A hire firm lends artificial legs to limb centres. Each leg serves an above-knee amputee for some months, then comes back, is reset and goes to the next wearer. We need the left leg, from the socket's underside to the shoe. It gets worn outdoors, knelt on, dropped and adjusted many times by different fitters.

It must work without batteries or charging. The knee must hold the wearer up, give way slowly on stairs and when sitting down, and swing freely when walking. The wearer must be able to lock it for standing work, or free it for cycling, by hand and never by accident. Fitters set bending and straightening separately, and neither adjuster may come out by accident. The foot must settle on slopes without springing back.

This is a premium product: staying in service matters more than first cost. The maker is a precision machine shop. It cures no carbon laminate, and few parts can repay a mould at this volume.

| Target | Value |
|---|---|
| Yearly volume | 800 |
| Wearer | up to 125 kg |
| Knee braking moment under load | 100 N·m |
| Ankle moment at toe-off | 150 N·m |
| Knee bend | at least 140° |
| Ankle movement, in all | at least 8° |
| Alignment at socket and foot | at least 6° each way |
| Floor to socket face | at most 680 mm, and can be shortened by 80 mm |
| Width across the knee | at most 75 mm |
| Mass without shoe | at most 3.5 kg |
| Temperature | −10 to 40 °C; rain, dust, sweat |
| Strength | ISO 10328, level P6 |
| Socket | four M6 on a 36 mm square |
| Fitters' stock | 30 mm tube, standard adult pyramid |
| Shoe | size 45, 10 mm heel |

# The design

**What the wearer asks of the leg**

A 125 kg wearer weighs 1,226 N; I take 1,500 N for walking. Three cases size the leg: 150 N·m at the ankle as the toe leaves the ground, 100 N·m at the knee on stairs, and a full bend for kneeling. With no battery, the hip drives the leg and the joints can only brake.

**A knee that stands by itself**

A plain hinge is simplest. But with the thigh upright and the knee bent 64°, a hinge at the front upper pivot leaves the ankle 19 mm lower than a four-bar linkage does, and the toe is likelier to catch. I choose the four-bar.

The front link is 210 mm long and the rear one 92 mm, on head pivots 24 mm apart. At the straight knee their lines cross 61 mm above those pivots. The socket's connection stands 23 mm ahead of that crossing, so full weight presses the knee straight with 1,226 × 0.023 = 28 N·m. Two polyurethane wedges in the head take this.

Head, links and frame are milled from 7075-T6. The rear links lie inboard of the front pair, which keeps the knee narrow. They are bowed so that the socket adapter passes at full bend.

**Braking 100 N·m**

A friction brake of 25 mm radius would need 100 / 0.025 = 4,000 N of friction, and its drag would change with rain and wear. Oil does not wear like a lining, so one cylinder does all the braking. It hangs between the side links, and its rod's eye is pinned to the head.

Its lever about the straight knee is 22 mm, so 100 N·m needs 4.5 kN. On a 22 mm bore (380 mm²) that is 118 bar. A relief valve lifts at 180 bar: 380 × 18 = 6.8 kN, or 150 N·m. With a 16 mm bore, 150 N·m would take about 335 bar, above the 280 bar of the bought check valves.

The oil's force goes through the cylinder base into a 10 mm pin. Two bushes, each 12 mm long, carry it at 6,840 / (2 × 10 × 12) = 29 MPa.

**Telling stance from swing without a sensor**

A poppet in the piston stays shut in stance, and oil leaves only through a small adjustable port. Toe load squeezes the wedges and drives the knee past straight. The piston rises 1.3 mm, a pin closes its 0.4 mm gap to the gland, and the poppet opens by 0.9 mm. A weighted pendulum then holds it open for the swing. As the leg straightens, a jet of returning oil blows the pendulum aside.

In swing the piston passes four staggered ports in a steel sleeve, so resistance builds up with the bend. Two needles set bending and straightening. A keeper screw stops each needle from coming out.

The entering rod displaces oil into a ring-shaped accumulator. Its spring gives 470 N on 487 mm², or 9.7 bar, which pushes the rod out with 76 N and helps the knee to straighten.

A winged knob turns 120° to the lock and 180° to free swing. A ball plunger holds each position. The relief valve still works in the lock, to limit the pressure in a fall.

**An ankle that settles**

The carbon toe leaf alone gives about 16 mm at the tip, some 5°, but it pushes back on a slope. So the ankle turns on a pin against a small double-ended piston, 6° toes down and 3° toes up. Two needles set the two directions.

The piston sits 42 mm behind the pivot, so 150 N·m is 3.57 kN. On 236 mm² that is 152 bar, until the piston bottoms on metal. The force passes through two bronze blocks with flats of 5 × 7 mm: 3,570 / 70 = 51 MPa. A sprung compensator takes up heat and small leaks.

The leaves are bought from a laminator and bolted under a carrier with a 14 mm deck, which thins to 5.5 mm under the pivot. The toe leaf levers on the seat's front edge, 50 mm from the rear bolts, so even the whole 150 N·m puts 3.0 kN on that pair of M6 bolts.

**Joints for many fitters**

Three adult pyramids give tilt at socket, shin and foot. If the whole 150 N·m went through a pyramid's 11.4 mm square neck, the stress would be 150,000 / 247 = 607 MPa. That rules out aluminium; they are hardened 420 stainless.

The 30 mm tube has a 2 mm wall and sees 150,000 / 1,155 = 130 MPa. Cutting it sets the leg's length.

**What 800 a year pays for**

Most of the made parts are turned or milled from bar and plate, because a die for each would not pay. The main exceptions:
- The tube adapters, 1,600 a year, are investment cast. Their bulged outside and four bosses would take long milling. Bores, threads and slit are cut afterwards.
- The foot shell, knee pad and wedges are moulded in TPU. The shell is soft enough to strip off its core.
- The pendulum and other flat valve parts are cut from stainless sheet.

Bushes, seals, check valves, clips and standard screws are bought. There are no cables or hoses; the oil runs in passages drilled or milled in the parts.

**Building and servicing it**

The valve goes into the piston first. Sleeve, accumulator, barrel, piston and gland then stack up on the cylinder base, and the cap clamps gland and sleeve down. The cylinder is filled under vacuum and charged through a check valve under its fill screw.

Head and cylinder are joined by the eye pin, which the rear links then shut in. The side links go on last, so removing their screws opens the knee for service. The shell is levered over the heel leaf with a shoe horn.

**Check against the brief**

- Volume of 800: suits the processes above. Cost: not costed.
- Wearer of 125 kg and ISO 10328 P6: to be tested.
- Knee braking, 100 N·m: met from straight to 70°, missed beyond. The lever shrinks to about 9 mm at 90°, which leaves 60 N·m, and to nothing at 120°. The last part of kneeling is unbraked. This is the price of a short cylinder inside the links. A wearer who sits down or kneels can drop, so before release the cylinder and its pivots must be laid out anew to brake 100 N·m up to a bend of about 100°, where a chair or the floor takes the weight. At the relief valve's 6.8 kN that takes a lever of at least 15 mm all the way, and so a longer stroke, for which room has to be found between the links. The model still has the cylinder and pivots that brake too little beyond 70°.
- Ankle moment, 150 N·m: not yet shown as a whole. Under one such load the slide blocks see 51 MPa of the 300 or so at which they yield, the tube 130 of 500 and the pyramid 607 of 1,300. The two M6 bolts, class 12.9, take 3.0 of 39 kN. The piston has hard stops at both ends. Carrier, pivot and fatigue are to be tested.
- Knee bend: met, 160°. A socket adapter tilted fully back meets the rear links slightly earlier.
- Ankle movement: met, 9°. The piston's two faces are equal, so its oil doesn't push back on a slope.
- Alignment: met, 7° each way.
- Height: met, 609 mm, with 96 mm of bare tube to shorten.
- Width: met, 64 mm over the trunnion caps.
- Mass: budgeted at 2.7 kg. The pieces as sized point nearer 3.1 kg, most of the excess in the knee. Both are under 3.5 kg; to be weighed.
- Temperature and weather: cold oil takes 2.2 of the accumulator's 2.5 mm, and the other way it has travel for oil at 50 °C. Braking in the cold, and rust from sweat, are to be tested.
- Lock and free swing: provided by hand, but "never by accident" is missed. Free swing has no separate gate, only a second twist past the lock, and only the ball plunger resists it; how easily a knock or clothing turns the knob is to be tested. A slip into free swing can make the wearer fall, so before release the knob needs a catch that holds it at each position until pressed. Its place has to be worked out: the knob passes the head's rear lugs with less than 1 mm to spare, so it can't simply grow to hold a catch. The model doesn't yet have this catch.
- Free swing, kneeling, drops and many resettings: to be tested. The socket adapter's set screw threads are cut in aluminium; if they wear, they need steel inserts.
- Socket, tube, pyramid and shoe: met, with four M6 on 36 mm, a 30 mm tube, the standard pyramid and a 290 mm foot. Its heel rise is 9 mm; the last 1 mm is under half a degree at the foot's pyramid.

The most heavily pressed face in the knee oil's load path is the rod's shoulder on its aluminium eye: 6,840 N on 20 mm² is about 340 MPa. 7075-T6 yields at about 500 MPa, but the preload from screwing the eye home comes on top and isn't counted yet. A wider shoulder would leave no lead-in for the rod seal. So before release the tightening torque must be set and the sum redone with it; if that passes yield, the eye must be of steel.

design.py (build123d, millimetres) builds the pieces and their assembly, and ends with product, the parts list, where each made piece names the folder of its shop programs. Its other words: bodies: what moves as one, the first standing still; joins: how the copies of a body hold; joints: a tree, each at 0 in the pose drawn; after: joints that move first; holds_by: the pair that keeps a setting, or hand, or load; lifts_off: kept on by its weight, or free to be pulled out; lifted: off the floor for this move; flexible: thin and springy; stops: copies that meet at the end of a range; loops: pins that close a linkage; followers: pushed along until they touch; springs: their two ends; cables: drawn only; order: each copy with the way it comes from, and how far; show: about six seconds of the product at work; stands: false if it is held, hung or bolted down; mounted: what a wall, door or bench holds; comes_out: pulls right out; prop: only held or worked on; hosted: borne by the machine named in part_of; bends: pressed aside as the other moves; part_of: the larger machine; carries: the load of its use; yearly: how many are made in a year; spec: the ratings, loads, sizes and flows of such a product; turn: leaves its place by turning; drives: what moves each axis. Part 1 of 4:

FILE: design.py
"""Above-knee prosthetic leg, left side: four-bar hydraulic knee, pylon, hydraulic ankle on two leaf springs, foot shell and shoe.

The toes point to -x and the outer side to -y; the pylon stands on the z axis. Pairs of numbers are (x, z) unless they say otherwise.
"""
import functools
import math
from bisect import bisect
from itertools import accumulate

from build123d import *


ALLOY, HARD_STAINLESS, STAINLESS = "aluminium 7075-T6", "stainless steel 420", "stainless steel 303"

# ---- Fits and threads
RUN = 0.04  # off the diameter of a shaft that runs or slides
SEAL_PLAY = 0.05  # off the diameter of a land that carries an O-ring
GRIP, LIGHT_GRIP = 0.03, 0.02  # seats of inserts are reamed so much under size; the 2 mm dowels take less
END_PLAY = 0.05  # beside each thrust face
FREE_PLAY = 0.15  # beside the lowest pivot's washers, and under the studs' heads
EDGE = 0.4  # lead-in at bores and shaft ends
DRILL_POINT = 140
PITCH = {2: 0.4, 4: 0.7, 5: 0.8, 6: 1, 8: 1.25}  # ISO metric coarse
CLEARANCE = {5: 5.5, 6: 6.6, 8: 9}
SUNK_HEAD = {5: 11.2, 6: 13.4}  # ISO 10642
FINE, FINEST = 1, 0.5  # pitch of the fine threads from M8 up, and of the adjusters
RELIEF, RELIEF_DEPTH, RELIEF_OVER, THREAD_LEAD = 1.5, 0.8, 0.2, 0.7  # groove behind a fine thread, outside and inside, and the chamfer before it
CORD, GROOVE, GROOVE_DEPTH = 1.5, 2, 1.2  # O-ring and its groove
CAP_GROOVE, CAP_DEPTH = 2.5, 1.45  # groove of a cap seal, which slides under the working pressure
LEAD, LEAD_ANGLE = 0.5, 30  # a seal is led into its bore, or onto its rod, by so much a side
LEAD_L = LEAD / math.tan(math.radians(LEAD_ANGLE))
DOWEL_D, DOWEL_L = 2, 6

# ---- Adult modular pyramid and receiver
DOME_R, DOME_SUNK = 25, 16.5  # the dome's centre lies this far under the pyramid's base
PYRAMID_D, POST_D, POST_TIP, POST_FOOT, POST_TOP, FLANK, ROOT_R = 36, 19, 16, 6.5, 18.5, 14, 2.5
PILOT, PILOT_R, PILOT_L, PILOT_PLAY = 16, 4, 8.4, 0.06  # square pilot that centres and clocks it
BOLT, BOLT_SEAT, BOLT_ROOM, BOLT_THREAD, BOLT_DRILL = 8, 16, 14, 2, 4  # thread and tap drill end so far above the base, under the neck
RECEIVER_BORE, RIM_GAP = 26.5, 3
TILT = 7
SET_SCREW, SET_SCREW_L, SET_SCREW_AT, BACK_OFF, OFF_THREAD = 8, 14, 13, 3.5, 11  # its tip bears this high on the post; turns to free the post, and to come out

# ---- Socket adapter: four M6 on the standard 36 mm square
SOCKET_PLATE, SOCKET_PLATE_D, SOCKET_PLATE_T, SOCKET_H, SOCKET_HOLES = 50, 66, 7, 25, 36
SOCKET_RING_D, SOCKET_RIM_D, SOCKET_RIM_H, SCALLOP = 41, 35, 6, 16

# ---- Pylon and tube adapters: standard 30 mm tube
PYLON_D, PYLON_WALL, PYLON_BARE, PYLON_IN, PYLON_PLAY = 30, 2, 96, 29, 0.06
ADAPTER_H, ADAPTER_D, BULGE_D, WAIST_D, WAIST_FROM, WAIST_TO, WAIST_BLEND = 53, 35, 38, 33, 20, 37, 3
BOSS_D, BOSS_Z, BOSS_REACH = 14, 8, 20.5
LUG_X, LUG_Z, LUG_R, LUG_HALF, CAST_R, SLIT, SLIT_SAW = 20, 46.5, 5, 8, 1, 2, (39, 34, 25)  # where the slitting saw stops, and its radius

# ---- Heights, from the floor up
ANKLE = (-16, 75)
ANKLE_H = 48
FOOT_PYRAMID_Z = ANKLE[1] + ANKLE_H
PYLON_Z = FOOT_PYRAMID_Z + RIM_GAP + ADAPTER_H - PYLON_IN
PYLON_L = PYLON_BARE + 2 * PYLON_IN
FRAME_Z = FOOT_PYRAMID_Z + 2 * (RIM_GAP + ADAPTER_H) + PYLON_BARE
TOE_OUT = 5

# ---- Four-bar linkage
FRONT_LOW_IN_FRAME = (-16, 14)
SIDE_LINK_RUN = (-10, -210)  # from its upper to its lower pivot
TRUNNION_IN_LINK = (-10, -174)
HEAD_SPAN = 24
REAR_LINK_L, REAR_LINK_LEAN = 92, 19
FRONT_LOW = (FRONT_LOW_IN_FRAME[0], FRAME_Z + FRONT_LOW_IN_FRAME[1])
FRONT_TOP = (FRONT_LOW[0] - SIDE_LINK_RUN[0], FRONT_LOW[1] - SIDE_LINK_RUN[1])
REAR_TOP = (FRONT_TOP[0] + HEAD_SPAN, FRONT_TOP[1])
REAR_LOW = (REAR_TOP[0] + REAR_LINK_L * math.sin(math.radians(REAR_LINK_LEAN)), REAR_TOP[1] - REAR_LINK_L * math.cos(math.radians(REAR_LINK_LEAN)))
REAR_LOW_IN_FRAME = (REAR_LOW[0], REAR_LOW[1] - FRAME_Z)
TRUNNION = (FRONT_TOP[0] + TRUNNION_IN_LINK[0], FRONT_TOP[1] + TRUNNION_IN_LINK[1])
EYE_IN_HEAD = (19, 9.5)  # the rod's eye has a pin of its own, above the pivots
EYE_PIVOT = (FRONT_TOP[0] + EYE_IN_HEAD[0], FRONT_TOP[1] + EYE_IN_HEAD[1])
HEAD_SWING = 153  # the side links lean 7 more on the frame: 160 of flexion
OVERSTRETCH = 4.5  # toe load squeezes the extension pads so far, until the links meet the head's shoulders

# ---- Pivots
PIN, PIN_PLAY, PIN_IN, PIN_SCREW, PIN_SCREW_L, PIN_THREAD, PIN_EDGE = 10, 0.02, 3, 5, 12, 10, 0.3
BUSH_WALL = 1  # also the thickness of flanges and thrust washers
BUSH, STUD_BUSH, EYE_BUSH = (PIN, 12, 18), (8, 5.5, 15), (8, 12)  # composite bushes: bore, length, flange
BUSH_SEAT, STUD_SEAT, EYE_SEAT = (bush[0] + 2 * BUSH_WALL for bush in (BUSH, STUD_BUSH, EYE_BUSH))
LINK_T, WIDE, NARROW, BOSSED = 6.5, 23.5, 16.5, 19.5  # the links' inner faces stand WIDE or NARROW off the middle, their bosses BOSSED
WIDE_HUB, NARROW_HUB, BOSSED_HUB = (inner - BUSH_WALL - END_PLAY for inner in (WIDE, NARROW, BOSSED))
NOSE_HUB = NARROW - BUSH_WALL - FREE_PLAY
KNEE_HALF = WIDE + LINK_T
SLEEVE_BEARING_D, PRESS, WASHER_D = 13, 0.04, 18
STUD_HEAD, STUD_PILOT, STUD_TIP, STUD_NECK, STUD_KEY, STUD_ROOM = (12, 1.5), 3, 7, (3.7, 1.1), 4, 12.5
STUD_ROOM_DEPTH = END_PLAY + STUD_HEAD[1] + FREE_PLAY
EYE_PIN_L = 30

# ---- Side and rear links
LINK_END_R, LINK_RAKE, LINK_RAKE_RUN, LINK_KNUCKLE_R, LINK_EDGE_R, LINK_BOSS_R = 10, 25, 30, 30, 2, 9
LINK_FRONT, LINK_BACK, LINK_NECK = (10, -168, 40), (-53, -165, 60), (45, -36, -40)  # centres and radii
CRANK_OUT, CRANK_IN, CRANK_R, BOSS_FOOT = (-187, -202), (-191, -197), 8, (21, -189)  # where the outer and the inner face step inward; the trunnion's boss spreads into the step
RECESS, RECESS_W, RECESS_DEPTH = ((-9, -38), (-11, -146)), 22, 4
REAR_END_R, REAR_BELLY, REAR_HOLLOW, REAR_EDGE_R = 9.5, (186, 0, 200), (112.5, 0, -110), 1
TRUNNION_CAP, TRUNNION_CAP_SUNK = (22, 3), 1

# ---- Knee head, about the front upper pivot
HEAD_FRONT, HEAD_TOP, HEAD_CHIN, HEAD_LUG_R, HEAD_EYE_R = -55, 15, -11, 10, 7.5
HEAD_NAPE, HEAD_UNDERSIDE = (10.5, 24, -9), ((-42, -23, -9), (-27, -19, 5), (-10, -19, -9))
HEAD_STEP, SHOULDER_GAP, FORK_FROM, FORK_HALF, HUB_ROOM = 13, 2.4, 7, 6.5, 19.5
HEAD_POCKET, HEAD_POCKET_R, HEAD_WEB = (-51, -12, 19), 13, 9  # from x, to x, half width
TONGUE_L, TONGUE_HALF, TONGUE_Z, PAD_SCREW_X = 14, 10, (4, 11), -64
STOP_D, STOP_L, BEND_STOP = 6, 7, (11.6, 8)
WEDGE_RUN, WEDGE_T, WEDGE_R, WEDGE_W = (7, 28), (3.5, 5.5), 1, 6  # extension pad: its ends along the link's raked edge, and its thickness at each
PYRAMID_X, PLATE_X, PLATE_T, PLATE_R, PLATE_PILOT = -20, (-54, 0), 11, 4, 3
PLATE_POCKET = (-41, 18, 37, 7)  # x, length, width, depth, from below
PAD_OUTSIDE = [(-55, 29.5, -11, 15, 3), (-62, 28, -8, 14.8, 5), (-68, 24, -2.5, 14.6, 5), (-72.5, 17.5, 3, 14.2, 4.5), (-75, 9, 7, 12.5, 2.5)]  # x, half width, bottom, top, corner
PAD_INSIDE = [(-55, 26, -7.5, 11.3, 2), (-62, 24, -4, 11.2, 2), (-68, 19.5, 1.2, 11.15, 2), (-72, 11.5, 6, 11.1, 2)]

# ---- Shin frame, about the middle of its base
FRAME_BASE_R, FRAME_TOP_R, FRAME_SHOULDER = 18, 22.5, (28, 120)  # the back is a leaning cone
FRAME_NOSE_R, FRAME_THROAT, FRAME_RIB_TOP, FRAME_NAPE = 10, (-10, 37, -13), (32, 141, 5), (53, 117, -10)
FRAME_RECESS_R, NOSE_GAP, NOSE_SLOT = 25, 10, (-9, 7)
TROUGH_R, TROUGH_LOW, TROUGH_HIGH = 10, (11, 35, 5), (29.5, 108, 7)  # x, z and half width of the line that its corners are round about

CYLINDER_L = math.dist(TRUNNION, EYE_PIVOT)
CYLINDER_LEAN = math.degrees(math.atan2(EYE_PIVOT[0] - TRUNNION[0], EYE_PIVOT[1] - TRUNNION[1]))
CYLINDER_D, CYLINDER_THREAD, BORE, SLEEVE_D, GALLERY_D, ACCUMULATOR_D, ROD_D = 42, 38, 22, 26, 27.5, 36, 10
BASE_LOW, BASE_SHOULDER, BASE_TOP, BASE_CHAMFER, BASE_SEAL_Z = -12, 10, 16, 2, 11.5
FILL_Z, FILL_FACE, FILL_FLAT_TOP, FILL_SCREW, FILL_THREAD, FILL_X = -6, 20, 0, 5, 6.5, -9
SLEEVE_Z, SLEEVE_TOP, PORT_D, PORTS_Z = 9, 91, 1.3, (63, 68, 73, 78)
NEEDLE_PORT, NEEDLE_Z = 2, (57.5, 85)  # swing flexion, swing extension
RING_D, RINGS = 46, ((53, 68), (80.5, 96))  # the barrel's bands, which carry the needles
RESERVOIR = (36, 69, 79.5)  # diameter, from, to
ACCUMULATOR_STOP, ACCUMULATOR_Z, ACCUMULATOR_H, ACCUMULATOR_GROOVE, VENT = 53.5, 45.5, 5.5, 1.3, (1.5, 22)
ACCUMULATOR_STROKE = 7.1  # 5.3 for the rod, and 1.8 for oil at 50 deg C; cold oil takes 2.2 the other way
SPRING_D, SPRING_WIRE, SPRING_COILS, SPRING_FREE = 35, 4, 2.5, 43  # 470 N, or 9.7 bar: it drives the rod out with 76 to 106 N
GLAND_Z, GLAND_NECK, GLAND_SEAL_Z, GLAND_TOP, FEED_Z, FEED_D, GLAND_CHECK_R = 86.9, 95.5, 97.5, 107.5, 94.3, 2, 8.1
CUP_D, CUP_H, CUP_Z, GUIDE_D, GUIDE_Z, ROD_HOLE = 18, 5, 96.5, 20, 102.5, 10.3
KEYS, NOTCH, MOUTH = ((7, 89.5), (10.2, 105.5)), 2.05, (29, 103.5)  # radius and height of the dowels that clock sleeve and gland; the barrel's mouth is wider down to there
NOTCH_ROOM = 0.4  # under each dowel, so that the gland seats on the sleeve alone
SLEEVE_NOTCH_Z, BARREL_NOTCH_Z = (z - DOWEL_D / 2 - NOTCH_ROOM for _, z in KEYS)
CAP_Z, CAP_TOP, CAP_GAP, CAP_CHAMFER, WIPER_D, WIPER_H = 98, 111, 0.3, 1.5, 16, 2.5
CHECK_D, CHECK_L, CHECK_BORE = 4, 6, 2
PISTON_Z, PISTON_L, PISTON_WAIST, PISTON_WAIST_D, PISTON_SEAL_Z = 43, 41.5, (7, 37.5), 19.5, 3
VALVE_ROOM_D, SEAT_D, SEAT_Z, THROAT_TOP = 17, 15, 10, 20
CIRCLIP_Z, CIRCLIP_T, CIRCLIP_GROOVE = 1, 1, (17.8, 1.1)  # DIN 472 17 x 1
SPIDER_Z, SPIDER_D, SPIDER_T, SPIDER_HOLE, SPIDER_HOLES = CIRCLIP_Z + CIRCLIP_T, 16.6, 1, 3, 11.2
POPPET_D, POPPET_T, POPPET_HUB, POPPET_NOSE, POPPET_STEM, POPPET_LIFT = 16, 2.5, 5.5, (8, 4.6), 5, 2
POPPET_TOP, POPPET_LOW = SEAT_Z + POPPET_NOSE[1], SPIDER_Z + SPIDER_T + POPPET_LIFT
POPPET_SPRING = (7, 0.4, 2, 7)  # outside, wire, coils, free length: 1 N
VENT_HOLE, VENT_HOLES, VALVE_PLATE, DISC_SPRING, DISC_SET = 1.5, 7.6, (5.2, 10, 0.8), (5.2, 10, 0.4, 0.7), 0.12  # DIN 2093 B 10, pressed to 127 N: the plate lifts at 180 bar
POPPET_NUT_Z = SEAT_Z + VALVE_PLATE[2] + DISC_SPRING[3] - DISC_SET
RELEASE_D, RELEASE_FOOT, RELEASE_Y, RELEASE_GAP = 2, (2.4, 9.5), -6.25, 0.4
CAGE_Y, CAGE_W, CAGE_Z, JET_X, JET_D, BLEED = 4, 3, (12, 29.4), -5.6, 1.2, (10, 0.8)  # the bleed's x and diameter
LEAF_T, LEAF_AT, LEAF_SWING = 2.5, (1.8, 25), (-5, 11.5)  # over the poppet, and blown aside
LEAF_TOE, LEAF_TOE_W, LEAF_TOE_H, LEAF_RAMP = (1.15, -11), 1.8, 1.8, 60
LEAF_VANE, LEAF_WAIST, LEAF_WEIGHT = (-8.3, 2, 1), (2.6, -4.5, 0), ((4.9, -6, 1.5), (5.3, 1.2, 1.5))
EYE_R, EYE_HALF, EYE_L, SHANK_X, BLOCK_X, BLOCK_HALF, BLOCK_TOP = 8, 6, 41, -6, 8, 9.5, -22.5
ROD_THREAD, ROD_IN, ROD_TOP, PISTON_THREAD_L = 8, 8, 6.7, 9.5
ROD_L = round(CYLINDER_L - EYE_L - PISTON_Z - PISTON_L, 1)
ROD_LEAD = (0.25, 1)  # the seals' lead-in, a side and long; the shoulder inside it carries the eye
PUSH_D, PUSH_HOLE, PUSH_SEAL, PUSH_TIP = 3, 3.3, (4.6, 2), 0.5
SPOOL_Z, SPOOL_STUD, SPOOL_RELIEF, COLLAR_H, COLLAR_GAP, COLLAR_EDGE = 8, (2, 4), 1.1, 2.5, 2.3, (0.3, 0.5)
COLLAR_Z = POPPET_TOP + COLLAR_GAP
PUSH_Z = COLLAR_Z + COLLAR_H
YIELD_BORE, YIELD_PORT = 1.5, 0.6  # half of the port shows above the poppet

# ---- Selector, along its own z from the rod's axis to the rear
SELECTOR_Z, SELECTOR_D, SELECTOR_END, SELECTOR_BORE, SNAP_WIRE, SNAP_GROOVE = -29, 10, -10.5, (4.5, -5), 0.8, (9.2, 1)  # DIN 7993 A10
MODES = (0, 120, 180)  # the knob turns from normal action to the lock, and on to free swing
CAM_W, CAM_FLATS, CAM_CORNER, CAM_REST = 3.4, (1.3, 3.7), 1.8, 1.7  # in normal action the push rod rests on the yield screw, so far from the axis
KNOB_D, KNOB_T, KNOB_TOP, LEVER_HUB, LEVER_TIP, PEG_AT, PEG_TRACK = 22, 3, 24, 5, 2, 7.2, (2.5, 2.3)
KNOB_Z = BLOCK_X + END_PLAY
DETENT_AT, DETENT_D, DIMPLE_D, DETENT_PRELOAD = 9, 3, 2.4, 0.27
YIELD_STEM, YIELD_CONE, YIELD_SHANK, YIELD_THREAD, YIELD_HEAD, YIELD_FLOOR, YIELD_TRAVEL, YIELD_CLIP = (2.5, -14), 10, 4.2, (5, 5.5, 11), 6, 12, 1.7, (1.9, 0.6)
YIELD_GROOVE = (4.4, 17, 18.5)

# ---- Needle valve, from its tip; two in the knee and two in the ankle
NEEDLE_CONE, NEEDLE_D, NEEDLE_GROOVE, NEEDLE_THREAD, NEEDLE_HEAD_Z, NEEDLE_L, SLOT = (1, 2.6, 2), 4, (2.4, 2.8, 4.3), 6, 7.3, 9.6, (1, 1)
NEEDLE_FLOOR, NEEDLE_OPEN = 5.1, (360, 360, 360, 360)  # the counterbore's floor above the seat; how far each is turned out from shut
NEEDLE_DIP = NEEDLE_CONE[2] * (NEEDLE_PORT - NEEDLE_CONE[0]) / (NEEDLE_CONE[1] - NEEDLE_CONE[0])  # of its tip below the seat, when shut; wide open, it meets its keeper
KEEPER, KEEPER_L, KEEPER_AT, KEEPER_THREAD = 4, 5, 6, 6.1  # a screw beside each needle, whose head keeps it in

# ---- Hydraulic ankle, about its pivot
TOES_DOWN, TOES_UP = 6, 3
ANKLE_LUG_R, ANKLE_THROAT, ANKLE_LOW, ANKLE_BROW, ANKLE_ARM, ANKLE_R, ANKLE_WAIST, ANKLE_STEP = 11, 7, 10.5, (3, 43, 5), 42, 20, 13.5, 32
ANKLE_WINDOW = ((-1.5, 18.5, 4), (1.5, 35, 3.5))
ANKLE_BORE, ANKLE_ROD, ANKLE_PISTON_H, ANKLE_FLOOR, ANKLE_ROOF, ANKLE_UNDERCUT, ANKLE_SLOT = 20, 10, 5.5, 22, 34.1, (16, 6.5, 1.2), (3, 1)  # the undercuts' diameter, y and height
ANKLE_SEAT_Z = ANKLE_ROOF - ANKLE_UNDERCUT[2]
ANKLE_DECK = ANKLE_SEAT_Z + NEEDLE_L
ANKLE_GLAND_THREAD, ANKLE_GLAND_D, ANKLE_GLAND_STEP, ANKLE_GLAND_CORE, ANKLE_GLAND_SEAL_Z = 33, 31, 14.5, 16.5, 18.5
GALLERY_Y, KEY_HOLE, KEY_HOLES = 13, 3, 25
ANKLE_PISTON_Z = ANKLE_FLOOR + round(ANKLE_ARM * math.tan(math.radians(TOES_UP)), 1)
ANKLE_ROD_ENDS, ANKLE_ROD_SEALS, ANKLE_WIPER_Z = (-11, 44.5), (17.5, 35.5), 39  # the upper wiper is sunk, so that the rod stays under the tilted adapter
WRIST_Z, WRIST_PIN, WRIST_HALF, CLIP_GROOVE, SLIDE_BLOCK, WINDOW_L, WINDOW_R = -4, 6, 14.5, (5, 0.8), (9, 10, 2), 12, 3  # DIN 6799 5; the block's length, height and corner
COMPENSATOR_X, COMPENSATOR_D, COMPENSATOR_Z, COMPENSATOR_H, COMPENSATOR_TOP, COMPENSATOR_STROKE = 65, 10, 23, 5, 30, 2  # 30 deg C move it 1.1
COMPENSATOR_CLIP, COMPENSATOR_SPRING = (10.4, 12.5, 13.6), (8, 0.8, 3, 13.5)  # DIN 472 10 x 1; 17 N, or 2 bar
ANKLE_TAIL, TAIL_HALF, TAIL_R, FILLER_Z, FILLER_PORT, RESTRICTOR_X, RISER_X = 73, 9, 4, 33.5, 1.2, 54.5, 62.5

# ---- Spring carrier, about the ankle pivot
CARRIER_SEAT, CARRIER_LOW, CARRIER_DECK, CARRIER_WELL, WELL_HALF, CARRIER_FILLET, CHEEK_FOOT = (-32, 28), -18, -4, -12.5, 13, 6.5, 20
CARRIER_HALF, CARRIER_PIN_IN, CARRIER_R, EAR_Y, EAR_WALL = 25, 5, 2, (5.2, 12.2), 3.5
EAR_LEG, EAR_RISE = 6, 1.7  # an ear's front leg takes most of the pull, and its top rises toward it
SPRING_BOLTS_X, SPRING_BOLTS, SPRING_PLATE, CLAMP_PLATE = (-22, 20), 20, (40, 5), (36, 16, 3)  # front and rear; the plates' sizes

# ---- Carbon leaves. Rows: x, height of the underside, thickness; then the tip's x and rise, and the width
TOE_LEAF = ([(-48, 50, 7), (-75, 44, 6.6), (-105, 28.5, 5.9), (-130, 17.5, 4.6), (-148, 15, 3.8), (-168, 16.5, 3)], -186, 8, 48)  # gives 16 mm under 1230 N
HEEL_LEAF = ([(-16, 40, 5), (8, 35.5, 4.6), (32, 26, 3.6), (45, 23.5, 3), (54, 24.2, 2.6)], 64, 16, 38)  # gives 10 mm
LEAF_TIP_R, TOE_SPLIT = 8, (-95, 4)

# ---- Foot shell, sock and shoe. Rows: x, outer side, inner side, bottom, top, fullness above and below, height of the widest line
FOOT_ROWS = [(-208, -34, 44, 16, 46, 2.6, 3, 28), (-175, -43, 48, 13, 49, 2.6, 4, 27), (-145, -49, 46, 11, 56, 2.4, 5, 26), (-110, -46, 40, 12, 74, 2.1, 5, 28),
             (-70, -39, 35, 17, 101, 2.1, 5, 33), (-30, -35, 34, 20, 129, 2.6, 5, 38), (20, -35, 35, 20, 137, 3.4, 5, 44), (83, -33, 33, 20, 116, 3.6, 5, 48)]
FOOT_ENDS = (32, 32, 0.25)  # toe and heel are domed over so much, down to this share
TOE_POCKET, HEEL_SLOT, SHELL_PLAY = (-162, 24), (49, 32), 0.15  # x of the mouth and height of the block that holds each leaf's tip
SHELL_WALL, SHELL_TOP, SOCK_T, SOCK_PLAY, SOCK_MOUTH = 2.5, 92, 1, 0.1, (-4, 60)
SHOE_ROWS = [(-227, -50, 50, -2, 63, 2.6, 2.6, 30), (-176, -58, 58, -9, 65, 2.6, 3.4, 24), (-148, -61, 56, -9, 70, 2.4, 4, 20), (-110, -55, 49, -8, 88, 2.2, 4, 20),
             (-70, -47, 43, -6, 115, 2.2, 3.5, 26), (-30, -43, 41, -5, 142, 2.6, 3.2, 32), (20, -43, 43, -5, 152, 3.3, 3.2, 36), (97, -42, 42, -5, 146, 3.4, 3, 40)]
SHOE_ENDS = (42, 44, 0.15)
RAND, EMBOSS = 1.5, 1.6  # the rubber stands proud of the leather; vents and seams lie below it
TREAD, TREAD_X, TREAD_NOTCH = [(-240, 10), (-212, 2), (-190, 0), (-95, 0), (-65, 5), (-20, 6), (2, 0), (56, 0), (105, 14)], (*range(-186, -90, 17), *range(12, 60, 17)), (5, 7)
RAND_LINE = [(-191, 74), (-205, 52), (-198, 33), (-162, 24), (-124, 21), (-92, 33), (-55, 33), (-5, 29), (30, 31), (45, 42), (37, 53), (8, 62), (-33, 71), (-74, 77)]
STRAP_LINE = [(-74, 88), (-45, 86), (-8, 81), (30, 73), (62, 67), (75, 72), (77, 88), (80, 100)]
COLLAR_LINE = [(-72, 106), (-45, 103), (-18, 94), (5, 85), (30, 82), (52, 89), (62, 104), (74, 112), (105, 113)]
SEAM_LINES = [[(-176, 72), (-176, 58), (-160, 55), (-134, 63), (-106, 71), (-76, 75)], [(-169, 74), (-169, 63), (-158, 61), (-134, 69), (-106, 78), (-80, 84)],
              [(-66, 98), (-43, 96), (-20, 88), (5, 80.5)], [(-100, 62), (-88, 60), (-80, 52), (-78, 40)], [(-40, 64), (-14, 60), (14, 55), (33, 46), (28, 36), (-5, 33.5)]]  # eyestay twice, collar, panels
WELT_LINE = [(-240, 40), (-214, 24), (-190, 13), (-150, 10), (-100, 12), (-60, 17), (-20, 17), (30, 15), (70, 18), (110, 28)]  # between outsole and rand
VENTS = [(-180, 43, 10, 5, 0), (-150, 45, 15, 7, 0), (-113, 52, 18, 7, -15), (-58, 51, 20, 8, -8), (2, 44, 26, 8, -8)]  # x, z, half length, half height, slant
LACING, LACING_FROM = ((-148, -7, 15), (-60, -3, 24)), 55  # x, y and radius at each end; lowest z
TONGUE_LINE = [(-36, 100), (-30, 108), (-34, 117), (-48, 121), (-80, 121)]
VENT_RIM, EYELET_D = (2.5, 4), 5
LACE_D, EYELETS_X, KNOT = 3.5, range(-144, -70, 14), (-68, -5, 120)
LACE_ENDS = [[(-72, -21, 112), (-74, -34, 100), (-81, -45, 74), (-81, -52, 48), (-78, -54, 23)], [(-68, -22, 114), (-67, -37, 98), (-66, -45, 72), (-60, -49, 43), (-55, -50, 21)]]
LACE_BOWS = [[(-72, 14, 115), (-90, 24, 106), (-101, 24, 94), (-92, 10, 101), (-78, 0, 113)], [(-58, -22, 118), (-45, -37, 106), (-26, -43, 97), (-44, -43, 95), (-62, -31, 107)]]
PULL_LOOP, PULL_LOOP_W, PULL_LOOP_T = ((84, 106, 2), (95, 116, 8)), 13, 1.5


# ---------------------------------------------------------------- Features
UP = (Align.CENTER, Align.CENTER, Align.MIN)
SIDES = (-1, 1)  # outer, inner
QUARTERS = (0, 90, 180, 270)


def sin(angle):
    return math.sin(math.radians(angle))


def cos(angle):
    return math.cos(math.radians(angle))


def side_plane(y=0.0):
    """The plane at y for side views: x to the right, z up, its normal to the outer side."""
    return Plane.XZ.offset(-y)


def facing(at, way):
    """A place whose z points along way."""
    return Plane(origin=at, z_dir=way).location


def on_pivot(pivot, y, side):
    """A place on a cross axis, y off the middle on that side, its z pointing outward."""
    return Location((pivot[0], side * y, pivot[1]), (-90 * side, 0, 0))


def round_bar(d, z0, z1, mode=Mode.ADD):
    with Locations((0, 0, z0)):
        Cylinder(d / 2, z1 - z0, align=UP, mode=mode)


def bore(d, z0, z1):
    round_bar(d, z0, z1, Mode.SUBTRACT)


def groove(root, outside, z0, z1):
    """A groove in a shaft, down to the diameter root."""
    ring = Solid.make_cylinder(outside / 2 + 1, z1 - z0, Plane.XY.offset(z0)) - Solid.make_cylinder(root / 2, z1 - z0, Plane.XY.offset(z0))
    add(ring, mode=Mode.SUBTRACT)


def lead_in(part, *rings, size=EDGE):
    """Chamfers the circular edges about z that are given as (diameter, z)."""
    found = [e for e in part.edges().filter_by(GeomType.CIRCLE) if any(abs(2 * e.radius - d) < 1e-4 and (e.arc_center - Vector(0, 0, z)).length < 1e-4 for d, z in rings)]
    chamfer(found, size)


def seal_mouth(d, z, way):
    """Lead-in for a seal, at a bore whose mouth lies at z and opens toward way."""
    with Locations(facing((0, 0, z), (0, 0, -way))):
        Cone(d / 2 + LEAD, d / 2, LEAD_L, align=UP, mode=Mode.SUBTRACT)


def seal_nose(d, z, way, lead=LEAD, long=LEAD_L):
    """Lead-in for a seal, at a rod whose end lies at z and looks toward way."""
    end = Plane((0, 0, z), z_dir=(0, 0, -way))
    add(Solid.make_cylinder(d / 2 + 1, long, end) - Solid.make_cone(d / 2 - lead, d / 2, long, end), mode=Mode.SUBTRACT)


def hole(d, depth, *places, mouth=0.0):
    """Holes that go in against each place's z; mouth is the diameter of a 90 degree countersink."""
    for place in places:
        with Locations(place):
            bore(d, -depth, 0)
            if mouth:
                Cone(d / 2, mouth / 2, (mouth - d) / 2, align=(Align.CENTER, Align.CENTER, Align.MAX), mode=Mode.SUBTRACT)


def tapped(d, depth, *places, spare=3):
    """Blind threads, with the tap drill so many pitches deeper."""
    core, deep = d - PITCH[d], depth + spare * PITCH[d]
    hole(d, depth, *places)
    hole(core, deep, *places)
    with Locations(*[place * Pos(Z=-deep) * Rot(X=180) for place in places]):
        Cone(core / 2, 0, core / 2 * cos(DRILL_POINT / 2) / sin(DRILL_POINT / 2), align=UP, mode=Mode.SUBTRACT)


def belt(*pulleys):
    """The face inside a belt that runs anticlockwise round (u, v, radius); a negative radius is a hollow corner, 0 a sharp one."""
    runs = []
    for (u0, v0, r0), (u1, v1, r1) in zip(pulleys, pulleys[1:] + pulleys[:1]):
        way = math.atan2(v1 - v0, u1 - u0) + math.asin((r0 - r1) / math.hypot(u1 - u0, v1 - v0))
        along, outward = Vector(math.cos(way), math.sin(way)), Vector(math.sin(way), -math.cos(way))
        runs.append((Vector(u0, v0) + outward * r0, Vector(u1, v1) + outward * r1, along))
    with BuildSketch() as outline:
        with BuildLine():
            for (start, end, along), (onward, _, _) in zip(runs, runs[1:] + runs[:1]):
                Line(start, end)
                if (onward - end).length > 1e-6:
                    TangentArc(end, onward, tangent=along)
        make_face()
    return outline.sketch


def across(outline, y0, y1, mode=Mode.ADD):
    """Extrudes a side view from y0 to y1."""
    return extrude(side_plane(min(y0, y1)) * outline, abs(y1 - y0), dir=(0, 1, 0), mode=mode)


def block(x0, x1, y0, y1, z0, z1, mode=Mode.ADD):
    with Locations(((x0 + x1) / 2, (y0 + y1) / 2, (z0 + z1) / 2)):
        Box(abs(x1 - x0), abs(y1 - y0), abs(z1 - z0), mode=mode)


def pilot_pocket(x, z0, z1):
    with BuildSketch(Plane.XY.offset(z0)) as square:
        with Locations((x, 0)):
            RectangleRounded(PILOT, PILOT, PILOT_R - 0.5)
    extrude(square.sketch, z1 - z0, mode=Mode.SUBTRACT)


def pilot(x, length):
    with BuildSketch() as square:
        with Locations((x, 0)):
            RectangleRounded(PILOT - PILOT_PLAY, PILOT - PILOT_PLAY, PILOT_R)
    extrude(square.sketch, -length)


def bearing_seat(pivot, half, d=BUSH_SEAT, mouth=BUSH_WALL):
    """The chamfer clears the bend under a bush's flange."""
    hole(d, 2 * half, *[on_pivot(pivot, half, side) for side in SIDES], mouth=d + 2 * mouth)


def pin_seat(pivot, inner, floor, outer, side, sunk=True):
    """The pin's end stops on the floor of its seat, and a screw draws it home."""
    hole(PIN, floor - inner, on_pivot(pivot, -inner, -side), mouth=PIN + 2 * PIN_EDGE)
    hole(CLEARANCE[PIN_SCREW], outer - inner, on_pivot(pivot, outer, side), mouth=sunk * SUNK_HEAD[PIN_SCREW])


def keeper(seat):
    return seat * Pos(-KEEPER_AT, 0, NEEDLE_L)


def needle_seat(seat):
    """Seal bore and thread for a needle whose seat lies at that place, and the thread of its keeper."""
    with Locations(seat):
        bore(NEEDLE_D, 0, NEEDLE_L)
        bore(NEEDLE_THREAD - FINEST, NEEDLE_FLOOR, NEEDLE_L)
        bore(NEEDLE_THREAD, NEEDLE_FLOOR + 1.5 * FINEST, NEEDLE_L)
        seal_mouth(NEEDLE_D, NEEDLE_FLOOR, 1)
    tapped(KEEPER, KEEPER_THREAD, keeper(seat), spare=1.5)


def driver_slot(top):
    block(-NEEDLE_THREAD, NEEDLE_THREAD, -SLOT[0] / 2, SLOT[0] / 2, top - SLOT[1], top, Mode.SUBTRACT)


def set_screw_tips():
    """Where the four set screws bear, about the pyramid's base; z points out along each screw."""
    half = POST_TIP / 2 - (POST_TOP - SET_SCREW_AT) * sin(FLANK) / cos(FLANK)
    return [Rot(Z=turn) * Location((half, 0, SET_SCREW_AT), (0, 90 + FLANK, 0)) for turn in QUARTERS]


def receiver(height):
    """Hollow seat, bore and set screw threads, from a rim at z = 0."""
    with Locations((0, 0, -DOME_SUNK - RIM_GAP)):
        Sphere(DOME_R, mode=Mode.SUBTRACT)
    bore(RECEIVER_BORE, 0, height)
    hole(SET_SCREW, 2 * SET_SCREW_L, *[Pos(Z=-RIM_GAP) * tip * Pos(Z=2 * SET_SCREW_L) for tip in set_screw_tips()])


# ---------------------------------------------------------------- Sculpted bodies
def cross_section(x, y0, y1, z0, z1, above, below, mid):
    """The outline across x: y0 to y1 wide at height mid, z0 to z1 high. above and below say how full each half is: 2 an ellipse, 6 nearly square."""
    y, half, edges = (y0 + y1) / 2, (y1 - y0) / 2, []
    for high, power in ((z1 - mid, above), (z0 - mid, below)):
        turns = [k * math.pi / 400 for k in range(401)]
        rise = [math.sin(t) ** (2 / power) if 0 < k < 400 else 0 for k, t in enumerate(turns)]
        fine = [Vector(x, y + half * math.copysign(abs(math.cos(t)) ** (2 / power), math.cos(t)), mid + high * r) for t, r in zip(turns, rise)]
        run = [0, *accumulate((b - a).length for a, b in zip(fine, fine[1:]))]
        spots = [(bisect(run, s := run[-1] * k / 16) - 1, s) for k in range(1, 16)]
        points = [fine[0], *(fine[i] + (fine[i + 1] - fine[i]) * ((s - run[i]) / (run[i + 1] - run[i])) for i, s in spots), fine[-1]]
        ways = [Vector(0, 0, math.copysign(run[-1] / 16, way * high)) for way in (1, -1)]
        edges.append(Edge.make_spline(points, ways, parameters=list(range(17)), scale=False))
    return Wire(edges)


def row_at(rows, x):
    """The row at x, on curves that pass through the given rows and never overshoot them."""
    rates = [[(v - u) / (b[0] - a[0]) for u, v in zip(a, b)] for a, b in zip(rows, rows[1:])]
    slopes = [rates[0], *([2 * p * q / (p + q) if p * q > 0 else 0 for p, q in zip(a, b)] for a, b in zip(rates, rates[1:])), rates[-1]]
    k = min(bisect([row[0] for row in rows], x), len(rows) - 1) - 1
    h = rows[k + 1][0] - rows[k][0]
    t = (x - rows[k][0]) / h
    return [(1 + 2 * t) * (1 - t) ** 2 * a + t * (1 - t) ** 2 * h * p + t * t * (3 - 2 * t) * b + t * t * (t - 1) * h * q for a, b, p, q in zip(rows[k], rows[k + 1], slopes[k], slopes[k + 1])]


def body(rows, toe, heel, tip, inward):
    """A smooth solid through rows, domed over toe and heel down to the share tip of its size, its skin moved inward by so much."""
    first, last = rows[0][0] + toe, rows[-1][0] - heel
    turns = [math.asin(tip) + math.acos(tip) * k / 6 for k in range(6)]
    stations = [(first - (toe - inward) * math.cos(a), math.sin(a)) for a in turns] + [(first + (last - first) * k / 20, 1) for k in range(21)]
    stations += [(last + (heel - inward) * math.cos(a), math.sin(a)) for a in turns[::-1]]
    sections = []
    for x, share in stations:
        row, before, after = (row_at(rows, min(max(x + step, rows[0][0]), rows[-1][0])) for step in (0, -5, 5))
        y0, y1, z0, z1 = (row[i] + inward * math.hypot(1, (after[i] - before[i]) / (after[0] - before[0])) * (1 if i % 2 else -1) for i in range(1, 5))
        y, (above, below, mid) = (y0 + y1) / 2, row[5:]
        sections.append(cross_section(x, y + (y0 - y) * share, y + (y1 - y) * share, mid + (z0 - mid) * share, mid + (z1 - mid) * share, above, below, mid))
    return Solid.make_loft(sections)


# ---------------------------------------------------------------- Alignment parts and pylon
def post_outline():
    """The post between two opposite flanks, with their rounded roots."""
    root = POST_TIP / 2 - (POST_TOP - POST_FOOT - ROOT_R) * sin(FLANK) / cos(FLANK) + ROOT_R / cos(FLANK)
    half = [(PYRAMID_D, 0, 0), (PYRAMID_D, POST_FOOT, 0), (root, POST_FOOT + ROOT_R, -ROOT_R), (POST_TIP / 2, POST_TOP, 0)]
    return belt(*half, *[(-x, z, r) for x, z, r in half[::-1]])


def make_pyramid():
    """Standard adult pyramid on its dome; the neck is solid."""
    with BuildPart() as pyramid:
        with Locations((0, 0, -DOME_SUNK)):
            Sphere(DOME_R)
        round_bar(PYRAMID_D, 0, POST_FOOT, Mode.INTERSECT)
        round_bar(POST_D, 0, POST_TOP)
        lead_in(pyramid, (POST_D, POST_TOP))
        for plane in (Plane.XZ, Plane.YZ):
            extrude(plane * post_outline(), PYRAMID_D, both=True, mode=Mode.INTERSECT)
        pilot(0, PILOT_L - EDGE)
        tapped(BOLT, PILOT_L - EDGE + BOLT_THREAD, facing((0, 0, EDGE - PILOT_L), (0, 0, -1)), spare=(BOLT_DRILL - BOLT_THREAD) / PITCH[BOLT])
    return pyramid.part


def socket_holes():
    return [(x * SOCKET_HOLES / 2, y * SOCKET_HOLES / 2) for x in SIDES for y in SIDES]


def make_socket_adapter():
    under = SOCKET_H - SOCKET_PLATE_T
    with BuildPart() as adapter:
        Cone(SOCKET_RIM_D / 2, SOCKET_RING_D / 2, SOCKET_RIM_H, align=UP)
        round_bar(SOCKET_RING_D, SOCKET_RIM_H, under)
        round_bar(SOCKET_PLATE_D, under, SOCKET_H)
        block(-SOCKET_PLATE / 2, SOCKET_PLATE / 2, -SOCKET_PLATE / 2, SOCKET_PLATE / 2, 0, SOCKET_H, Mode.INTERSECT)
        receiver(SOCKET_H)
        for x, y in socket_holes():
            hole(SCALLOP, under, Pos(x, y, under))
            hole(CLEARANCE[6], SOCKET_PLATE_T, facing((x, y, under), (0, 0, -1)), mouth=SUNK_HEAD[6])
    return adapter.part


def adapter_casting():
    """The outside of a tube adapter, rim at z = 0."""
    with BuildPart() as casting:
        with BuildSketch(Plane.XZ):
            with BuildLine():
                Polyline((BULGE_D / 2, 0), (0, 0), (0, 2 * BOSS_Z), (BULGE_D / 2, 2 * BOSS_Z))
                ThreePointArc((BULGE_D / 2, 2 * BOSS_Z), (BOSS_REACH, BOSS_Z), (BULGE_D / 2, 0))
            make_face()
        revolve(axis=Axis.Z)
        with BuildPart(mode=Mode.INTERSECT):
            with Locations((0, 0, BOSS_Z)):
                Cylinder(BOSS_D / 2, 3 * BOSS_REACH, rotation=(90, 0, 0))
                Cylinder(BOSS_D / 2, 3 * BOSS_REACH, rotation=(0, 90, 0))
        with BuildSketch(Plane.XZ):
            with BuildLine():
                ThreePointArc((ADAPTER_D / 2, 0), (BULGE_D / 2, BOSS_Z), (WAIST_D / 2, WAIST_FROM))
                Polyline((WAIST_D / 2, WAIST_FROM), (WAIST_D / 2, WAIST_TO), (ADAPTER_D / 2, WAIST_TO + WAIST_BLEND), (ADAPTER_D / 2, ADAPTER_H), (0, ADAPTER_H), (0, 0), (ADAPTER_D / 2, 0))
            make_face()
        revolve(axis=Axis.Z)
        across(belt((0, LUG_Z, LUG_R), (LUG_X, LUG_Z, LUG_R)), -LUG_HALF, LUG_HALF)
        fillet(casting.edges(Select.NEW), CAST_R)
    return casting.part


def make_tube_adapter():
    with BuildPart() as adapter:
        add(adapter_casting())
        receiver(ADAPTER_H)
        hole(PYLON_D + PYLON_PLAY, PYLON_IN, Pos(Z=ADAPTER_H), mouth=PYLON_D + PYLON_PLAY + 2 * EDGE)
        across(belt(SLIT_SAW, (SLIT_SAW[0], 2 * ADAPTER_H, SLIT_SAW[2])), -SLIT / 2, SLIT / 2, Mode.SUBTRACT)
        hole(CLEARANCE[5], LUG_HALF, on_pivot((LUG_X, LUG_Z), LUG_HALF, 1))
        hole(5, LUG_HALF, on_pivot((LUG_X, LUG_Z), LUG_HALF, -1))
    return adapter.part


def make_pylon():
    with BuildPart() as pylon:
        round_bar(PYLON_D, 0, PYLON_L)
        bore(PYLON_D - 2 * PYLON_WALL, 0, PYLON_L)
        lead_in(pylon, (PYLON_D, 0), (PYLON_D, PYLON_L))
    return pylon.part


# ---------------------------------------------------------------- Knee
def on_rake(off, run):
    """A point off the front upper pivot toward the side link's raked edge, and run down along that edge."""
    return -off * cos(LINK_RAKE) - run * sin(LINK_RAKE), off * sin(LINK_RAKE) - run * cos(LINK_RAKE)


def wedge():
    """Side view of an extension pad, about the front upper pivot: its face lies on the link's raked edge."""
    backs = [(*on_rake(LINK_END_R + thick - WEDGE_R, run - way * WEDGE_R), WEDGE_R) for run, thick, way in zip(WEDGE_RUN, WEDGE_T, SIDES)]
    return belt((*on_rake(LINK_END_R, WEDGE_RUN[0]), 0), *backs, (*on_rake(LINK_END_R, WEDGE_RUN[1]), 0))


def make_knee_head():
    far = 3 * HEAD_SPAN
    with BuildPart() as head:
        across(belt((*EYE_IN_HEAD, HEAD_EYE_R), HEAD_NAPE, (HEAD_FRONT, HEAD_TOP, 0), (HEAD_FRONT, HEAD_CHIN, 0), *HEAD_UNDERSIDE, (HEAD_SPAN, 0, HEAD_LUG_R)), -KNEE_HALF, KNEE_HALF)
        block(HEAD_FRONT - TONGUE_L, HEAD_FRONT, -TONGUE_HALF, TONGUE_HALF, *TONGUE_Z)
        shoulder = LINK_END_R + SHOULDER_GAP
        for side in SIDES:
            across(belt((*on_rake(shoulder, -far), 0), (*on_rake(shoulder, far), 0), (far, -far, 0), (far, far, 0)), side * WIDE_HUB, side * KNEE_HALF, Mode.SUBTRACT)  # room for the side links
            across(belt((0, 0, HUB_ROOM / 2), (0, -far, HUB_ROOM / 2)), side * BOSSED_HUB, side * WIDE_HUB, Mode.SUBTRACT)  # for their bosses
            block(HEAD_STEP, far, side * NARROW_HUB, side * KNEE_HALF, -far, far, Mode.SUBTRACT)  # and for the rear links
            across(wedge(), side * WIDE, side * KNEE_HALF, Mode.SUBTRACT)
            hole(STOP_D, STOP_L, on_pivot(BEND_STOP, WIDE_HUB, side))
            hole(STUD_BUSH[0], STUD_PILOT, on_pivot((HEAD_SPAN, 0), NARROW_HUB, side))
        with BuildSketch(Plane.YZ.offset(FORK_FROM)):  # fork for the rod eye
            Rectangle(2 * FORK_HALF, far)
        extrude(amount=far, mode=Mode.SUBTRACT)
        with BuildSketch(Plane.XY.offset(HEAD_TOP - HEAD_WEB)):
            with Locations(((HEAD_POCKET[0] + HEAD_POCKET[1]) / 2, 0)):
                RectangleRounded(HEAD_POCKET[1] - HEAD_POCKET[0], 2 * HEAD_POCKET[2], HEAD_POCKET_R)
        extrude(amount=-far, mode=Mode.SUBTRACT)
        bearing_seat((0, 0), BOSSED_HUB)
        bearing_seat(EYE_IN_HEAD, NARROW_HUB, EYE_BUSH[0] + GRIP, EDGE)
        hole(PIN_SCREW, 2 * NARROW_HUB, on_pivot((HEAD_SPAN, 0), NARROW_HUB, 1))
        pilot_pocket(PYRAMID_X, HEAD_TOP - PLATE_PILOT, HEAD_TOP)
        hole(CLEARANCE[BOLT], HEAD_WEB, Pos(PYRAMID_X, 0, HEAD_TOP))
        hole(6, far, Pos(PAD_SCREW_X, 0, HEAD_TOP))
    return head.part


def make_top_plate():
    with BuildPart() as plate:
        with BuildSketch():
            with Locations((sum(PLATE_X) / 2 - PYRAMID_X, 0)):
                RectangleRounded(PLATE_X[1] - PLATE_X[0], 2 * WIDE_HUB, PLATE_R)
        extrude(amount=PLATE_T)
        with BuildSketch():
            with Locations((PLATE_POCKET[0] - PYRAMID_X, 0)):
                RectangleRounded(*PLATE_POCKET[1:3], PLATE_R)
        extrude(amount=PLATE_POCKET[3], mode=Mode.SUBTRACT)
        pilot(0, PLATE_PILOT - EDGE)
        pilot_pocket(0, PLATE_T - PILOT_L, PLATE_T)
        bore(CLEARANCE[BOLT], -PLATE_PILOT, PLATE_T)
    return plate.part


def pad_body(rows):
    with BuildPart() as pad:
        for x, half, z0, z1, corner in rows:
            with BuildSketch(Plane.YZ.offset(x)):
                with Locations((0, (z0 + z1) / 2)):
                    RectangleRounded(2 * half, z1 - z0, corner)
        loft()
    return pad.part


def make_knee_pad():
    with BuildPart() as pad:
        add(pad_body(PAD_OUTSIDE))
        add(pad_body(PAD_INSIDE), mode=Mode.SUBTRACT)
        hole(CLEARANCE[6], HEAD_TOP - sum(TONGUE_Z) / 2, Pos(PAD_SCREW_X, 0, HEAD_TOP))
    return pad.part


def make_stop_pad():
    with BuildPart() as pad:
        round_bar(STOP_D, 0, STOP_L)
    return pad.part


def make_extension_pad():
    """Polyurethane of 90 Shore A. The pair takes 40 N m before the stance valve opens; standing gives 28, toe load 80 and more."""
    with BuildPart() as pad:
        extrude(wedge(), WEDGE_W, dir=(0, 0, 1))
    return pad.part


def side_link_outline():
    return belt((0, 0, LINK_END_R), (*on_rake(LINK_END_R - LINK_KNUCKLE_R, LINK_RAKE_RUN), LINK_KNUCKLE_R), LINK_FRONT, (*SIDE_LINK_RUN, LINK_END_R), LINK_BACK, LINK_NECK)


def make_outer_side_link():
    """One half of the front link. Bosses take the cylinder's force, and its lower end is cranked inward to the frame's nose."""
    top, bottom, far = 2 * LINK_END_R, SIDE_LINK_RUN[1] - 2 * LINK_END_R, 2 * KNEE_HALF
    with BuildPart() as link:
        across(side_link_outline(), -KNEE_HALF, -NARROW)
        fillet(link.faces().sort_by(Axis.Y)[0].edges(), LINK_EDGE_R)
        with BuildSketch(Plane.YZ) as edge_view:
            hollow = [(-NARROW - LINK_T, CRANK_OUT[1]), (-BOSSED, CRANK_IN[0])]
            Polygon((-KNEE_HALF - 1, top), (-KNEE_HALF - 1, CRANK_OUT[0]), (-KNEE_HALF, CRANK_OUT[0]), hollow[0], (-NARROW - LINK_T, bottom), (-NARROW, bottom), (-NARROW, CRANK_IN[1]), hollow[1], (-BOSSED, top), align=None)
            fillet([v for v in edge_view.vertices() if any(math.dist((v.X, v.Y), corner) < 1e-6 for corner in hollow)], CRANK_R)
        extrude(amount=far, both=True, mode=Mode.INTERSECT)
        with BuildSketch(side_plane(-BOSSED)):  # the inner face, round the bosses
            Polygon((-far, BOSS_FOOT[1]), (far, BOSS_FOOT[1]), (far, top), (-far, top), align=None)
            Circle(LINK_BOSS_R, mode=Mode.SUBTRACT)
            add(belt((*TRUNNION_IN_LINK, LINK_BOSS_R), *[(TRUNNION_IN_LINK[0] + side * BOSS_FOOT[0], BOSS_FOOT[1], 0) for side in SIDES]), mode=Mode.SUBTRACT)
        extrude(amount=WIDE - BOSSED, mode=Mode.SUBTRACT)
        across(belt(*[(*end, RECESS_W / 2) for end in RECESS]), -WIDE - RECESS_DEPTH, -WIDE, Mode.SUBTRACT)
        pin_seat((0, 0), BOSSED, WIDE + PIN_IN, KNEE_HALF, -1)
        pin_seat(TRUNNION_IN_LINK, BOSSED, WIDE + PIN_IN, KNEE_HALF, -1, sunk=False)
        pin_seat(SIDE_LINK_RUN, NARROW, NARROW + PIN_IN, NARROW + LINK_T, -1)
        hole(TRUNNION_CAP[0] + 2 * END_PLAY, TRUNNION_CAP_SUNK, on_pivot(TRUNNION_IN_LINK, KNEE_HALF, -1))
    return link.part


def make_inner_side_link():
    with BuildPart() as link:
        add(make_outer_side_link())
        mirror(about=Plane.XZ, mode=Mode.REPLACE)
    return link.part


REAR_ENDS = [(0, way * REAR_LINK_L / 2) for way in (1, -1)]


def make_outer_rear_link():
    """Bowed forward, so that the socket adapter passes at full flexion. It turns on a stud above, and is fast on a pin below."""
    upper, lower = REAR_ENDS
    with BuildPart() as link:
        across(belt((*upper, REAR_END_R), REAR_BELLY, (*lower, REAR_END_R), REAR_HOLLOW), -NARROW - LINK_T, -NARROW)
        fillet(link.faces().sort_by(Axis.Y)[0].edges(), REAR_EDGE_R)
        hole(STUD_SEAT, LINK_T, on_pivot(upper, -NARROW, 1), mouth=STUD_SEAT + 2 * BUSH_WALL)
        hole(STUD_ROOM, STUD_ROOM_DEPTH, on_pivot(upper, NARROW + LINK_T, -1))
        pin_seat(lower, NARROW, NARROW + PIN_IN, NARROW + LINK_T, -1)
    return link.part


def make_inner_rear_link():
    with BuildPart() as link:
        add(make_outer_rear_link())
        mirror(about=Plane.XZ, mode=Mode.REPLACE)
    return link.part

def frame_back(z):
    """Centre and radius of the frame's round back at height z."""
    share = z / FRAME_SHOULDER[1]
    return FRAME_SHOULDER[0] * share, FRAME_BASE_R + (FRAME_TOP_R - FRAME_BASE_R) * share


def make_shin_frame():
    front, far = FRONT_LOW_IN_FRAME[0] - 2 * FRAME_NOSE_R, 2 * REAR_LOW_IN_FRAME[0]
    nape = FRAME_NAPE[0] + FRAME_NAPE[2]
    with BuildPart() as frame:
        for z in (0, FRAME_SHOULDER[1]):
            x, r = frame_back(z)
            with BuildSketch(Plane.XY.offset(z)):
                with BuildLine():
                    Polyline((x, r), (front, r), (front, -r), (x, -r))
                    ThreePointArc((x, -r), (x + r, 0), (x, r))
                make_face()
        loft(ruled=True)
        block(front, far, -NARROW_HUB, NARROW_HUB, FRAME_SHOULDER[1], 2 * FRAME_SHOULDER[1])  # lug for the rear links
        across(belt((*FRONT_LOW_IN_FRAME, FRAME_NOSE_R), (FRONT_LOW_IN_FRAME[0] - FRAME_NOSE_R / 2, 0, 0), (nape, 0, 0), FRAME_NAPE, (*REAR_LOW_IN_FRAME, REAR_END_R), FRAME_RIB_TOP, FRAME_THROAT), -far, far, Mode.INTERSECT)
        with BuildPart(mode=Mode.SUBTRACT):  # trough for the cylinder
            for x, z, half in (TROUGH_LOW, TROUGH_HIGH):
                with BuildSketch(Plane.XY.offset(z)):
                    Polygon((-far, -half), (x, -half), (x, half), (-far, half), align=None)
            loft(ruled=True)
            offset(amount=TROUGH_R)
        with BuildSketch(Plane.YZ.offset(NOSE_SLOT[0])):  # the nose is a fork
            with Locations((0, NOSE_SLOT[1] + far / 2)):
                RectangleRounded(2 * NOSE_GAP, far, NOSE_GAP / 2 + 0.5)
        extrude(amount=-far, mode=Mode.SUBTRACT)
        hole(2 * FRAME_RECESS_R, LINK_T, *[on_pivot(FRONT_LOW_IN_FRAME, NOSE_HUB + LINK_T, side) for side in SIDES])  # room for the side links' ends
        bearing_seat(FRONT_LOW_IN_FRAME, NOSE_HUB, SLEEVE_BEARING_D, EDGE)
        bearing_seat(REAR_LOW_IN_FRAME, NARROW_HUB)
        pilot_pocket(0, 0, PILOT_L)
        bore(CLEARANCE[BOLT], 0, BOLT_SEAT)
        bore(BOLT_ROOM, BOLT_SEAT, FRAME_THROAT[1])
    return frame.part


LONG_PIN, SHORT_PIN, ANKLE_PIN = 2 * (WIDE + PIN_IN), 2 * (NARROW + PIN_IN), CARRIER_HALF + NARROW + CARRIER_PIN_IN


def pivot_pin(length, ends=SIDES):
    """Drilled through, and tapped at these ends."""
    half = length / 2
    with BuildPart() as pin:
        round_bar(PIN - PIN_PLAY, -half, half)
        lead_in(pin, (PIN - PIN_PLAY, -half), (PIN - PIN_PLAY, half), size=PIN_EDGE)
        bore(PIN_SCREW - PITCH[PIN_SCREW], -half, half)
        hole(PIN_SCREW, PIN_THREAD, *[facing((0, 0, way * half), (0, 0, way)) for way in ends])
    return pin.part


def make_long_pin():
    return pivot_pin(LONG_PIN)


def make_short_pin():
    return pivot_pin(SHORT_PIN)


def make_ankle_pin():
    """It passes through the carrier's outer cheek, and is drawn into a blind seat of the inner one."""
    return pivot_pin(ANKLE_PIN, [-1])


def make_pivot_sleeve():
    with BuildPart() as sleeve:
        round_bar(SLEEVE_BEARING_D + PRESS, -NOSE_HUB, NOSE_HUB)
        bore(PIN + PIN_PLAY, -NOSE_HUB, NOSE_HUB)
        lead_in(sleeve, *[(SLEEVE_BEARING_D + PRESS, way * NOSE_HUB) for way in SIDES])
    return sleeve.part


STUD_TOP, STUD_SHOULDER = NARROW + LINK_T - END_PLAY, NARROW_HUB - STUD_PILOT


def make_link_stud():
    """Hardened journal of a rear link; z is the distance from the knee's middle. Its shoulder seats in the head, at 4.5 N m with threadlocker."""
    (head, high), (neck, long), d = STUD_HEAD, STUD_NECK, STUD_BUSH[0] - PIN_PLAY
    with BuildPart() as stud:
        round_bar(PIN_SCREW, STUD_TIP, STUD_SHOULDER)
        round_bar(d, STUD_SHOULDER, STUD_TOP)
        round_bar(head, STUD_TOP - high, STUD_TOP)
        groove(neck, PIN_SCREW, STUD_SHOULDER - long, STUD_SHOULDER)
        lead_in(stud, (PIN_SCREW, STUD_TIP), (d, STUD_SHOULDER), (head, STUD_TOP))
        key_socket(STUD_KEY, STUD_TOP, STUD_KEY - 1)
        hole(STUD_KEY, STUD_KEY, Pos(Z=STUD_TOP))  # chip room
    return stud.part


def make_trunnion_cap():
    """It lies in a recess of the side link, under the screw of the trunnion's pin."""
    d, high = TRUNNION_CAP
    with BuildPart() as cap:
        round_bar(d, 0, high)
        lead_in(cap, TRUNNION_CAP, size=1)
        hole(CLEARANCE[PIN_SCREW], high, Pos(Z=high), mouth=SUNK_HEAD[PIN_SCREW])
    return cap.part


# ---------------------------------------------------------------- Knee cylinder inside
# Stance: a spring keeps the poppet shut, and the oil under the piston gets out only by the yield port in the spool: 100 deg/s at 100 N m.
# Above 180 bar the valve plate on the poppet lifts, in lock too. At that pressure the knee holds 150 N m straight, 100 at 70 degrees and 60 at 90; dead centre is at 120.
# Release: toe load overstretches the knee, the release pin meets the gland and opens the poppet, and the pendulum's weight swings its toe over it.
# Swing: the oil passes into the piston's waist, and out by the sleeve's ports, which the upper land covers in turn, the flexion needle and a bleed: 5 to 20 N m.
# The gland's check valve fills the room above the piston, and the accumulator takes the rod's volume; its spring helps the knee to straighten.
# Stretching returns that oil by the ports, the extension needle and the piston's check valve, whose jet blows the pendulum aside: stance again.
# Lock: the selector sinks the yield port into the poppet, and the collar bars the pendulum. Free swing: the collar holds the poppet open.
def radial(r, z, turn=180):
    """A place at radius r and height z, its z pointing outward; 180 is the front."""
    return Rot(Z=turn) * Location((r, 0, z), (0, 90, 0))


def make_cylinder_base():
    """Oil is pumped in through a check valve under the fill screw, which keeps the accumulator charged while the pump comes off."""
    with BuildPart() as base:
        round_bar(CYLINDER_D, BASE_LOW, BASE_SHOULDER)
        round_bar(CYLINDER_THREAD, BASE_SHOULDER, BASE_TOP)
        groove(CYLINDER_THREAD - 2 * RELIEF_DEPTH, CYLINDER_THREAD, BASE_SHOULDER, BASE_SHOULDER + RELIEF)
        bore(SLEEVE_D, SLEEVE_Z, BASE_TOP)
        seal_mouth(SLEEVE_D, BASE_TOP, 1)
        bore(SLEEVE_D + 2 * GROOVE_DEPTH, BASE_SEAL_Z, BASE_SEAL_Z + GROOVE)
        lead_in(base, (CYLINDER_D, BASE_LOW), size=BASE_CHAMFER)
        lead_in(base, (CYLINDER_THREAD, BASE_TOP), size=THREAD_LEAD)
        for side in SIDES:
            block(-CYLINDER_D, CYLINDER_D, side * BOSSED_HUB, side * CYLINDER_D, BASE_LOW, BASE_SHOULDER - EDGE, Mode.SUBTRACT)
        bearing_seat((0, 0), BOSSED_HUB)
        block(-CYLINDER_D, -FILL_FACE, -BOSSED_HUB, BOSSED_HUB, BASE_LOW, FILL_FLAT_TOP, Mode.SUBTRACT)
        hole(CHECK_D - GRIP, CHECK_L, Pos(FILL_X, 0, SLEEVE_Z))
        hole(FEED_D, SLEEVE_Z - FILL_Z, Pos(FILL_X, 0, SLEEVE_Z))
        hole(FILL_SCREW, FILL_THREAD, radial(FILL_FACE, FILL_Z))
        hole(FILL_SCREW - PITCH[FILL_SCREW], FILL_FACE + FILL_X + FEED_D / 2, radial(FILL_FACE, FILL_Z))
    return base.part


BARREL_TOP, RING_FLAT = GLAND_TOP - CAP_GAP, SLEEVE_D / 2 + NEEDLE_L
KNEE_SEATS = [radial(SLEEVE_D / 2, z) for z in NEEDLE_Z]
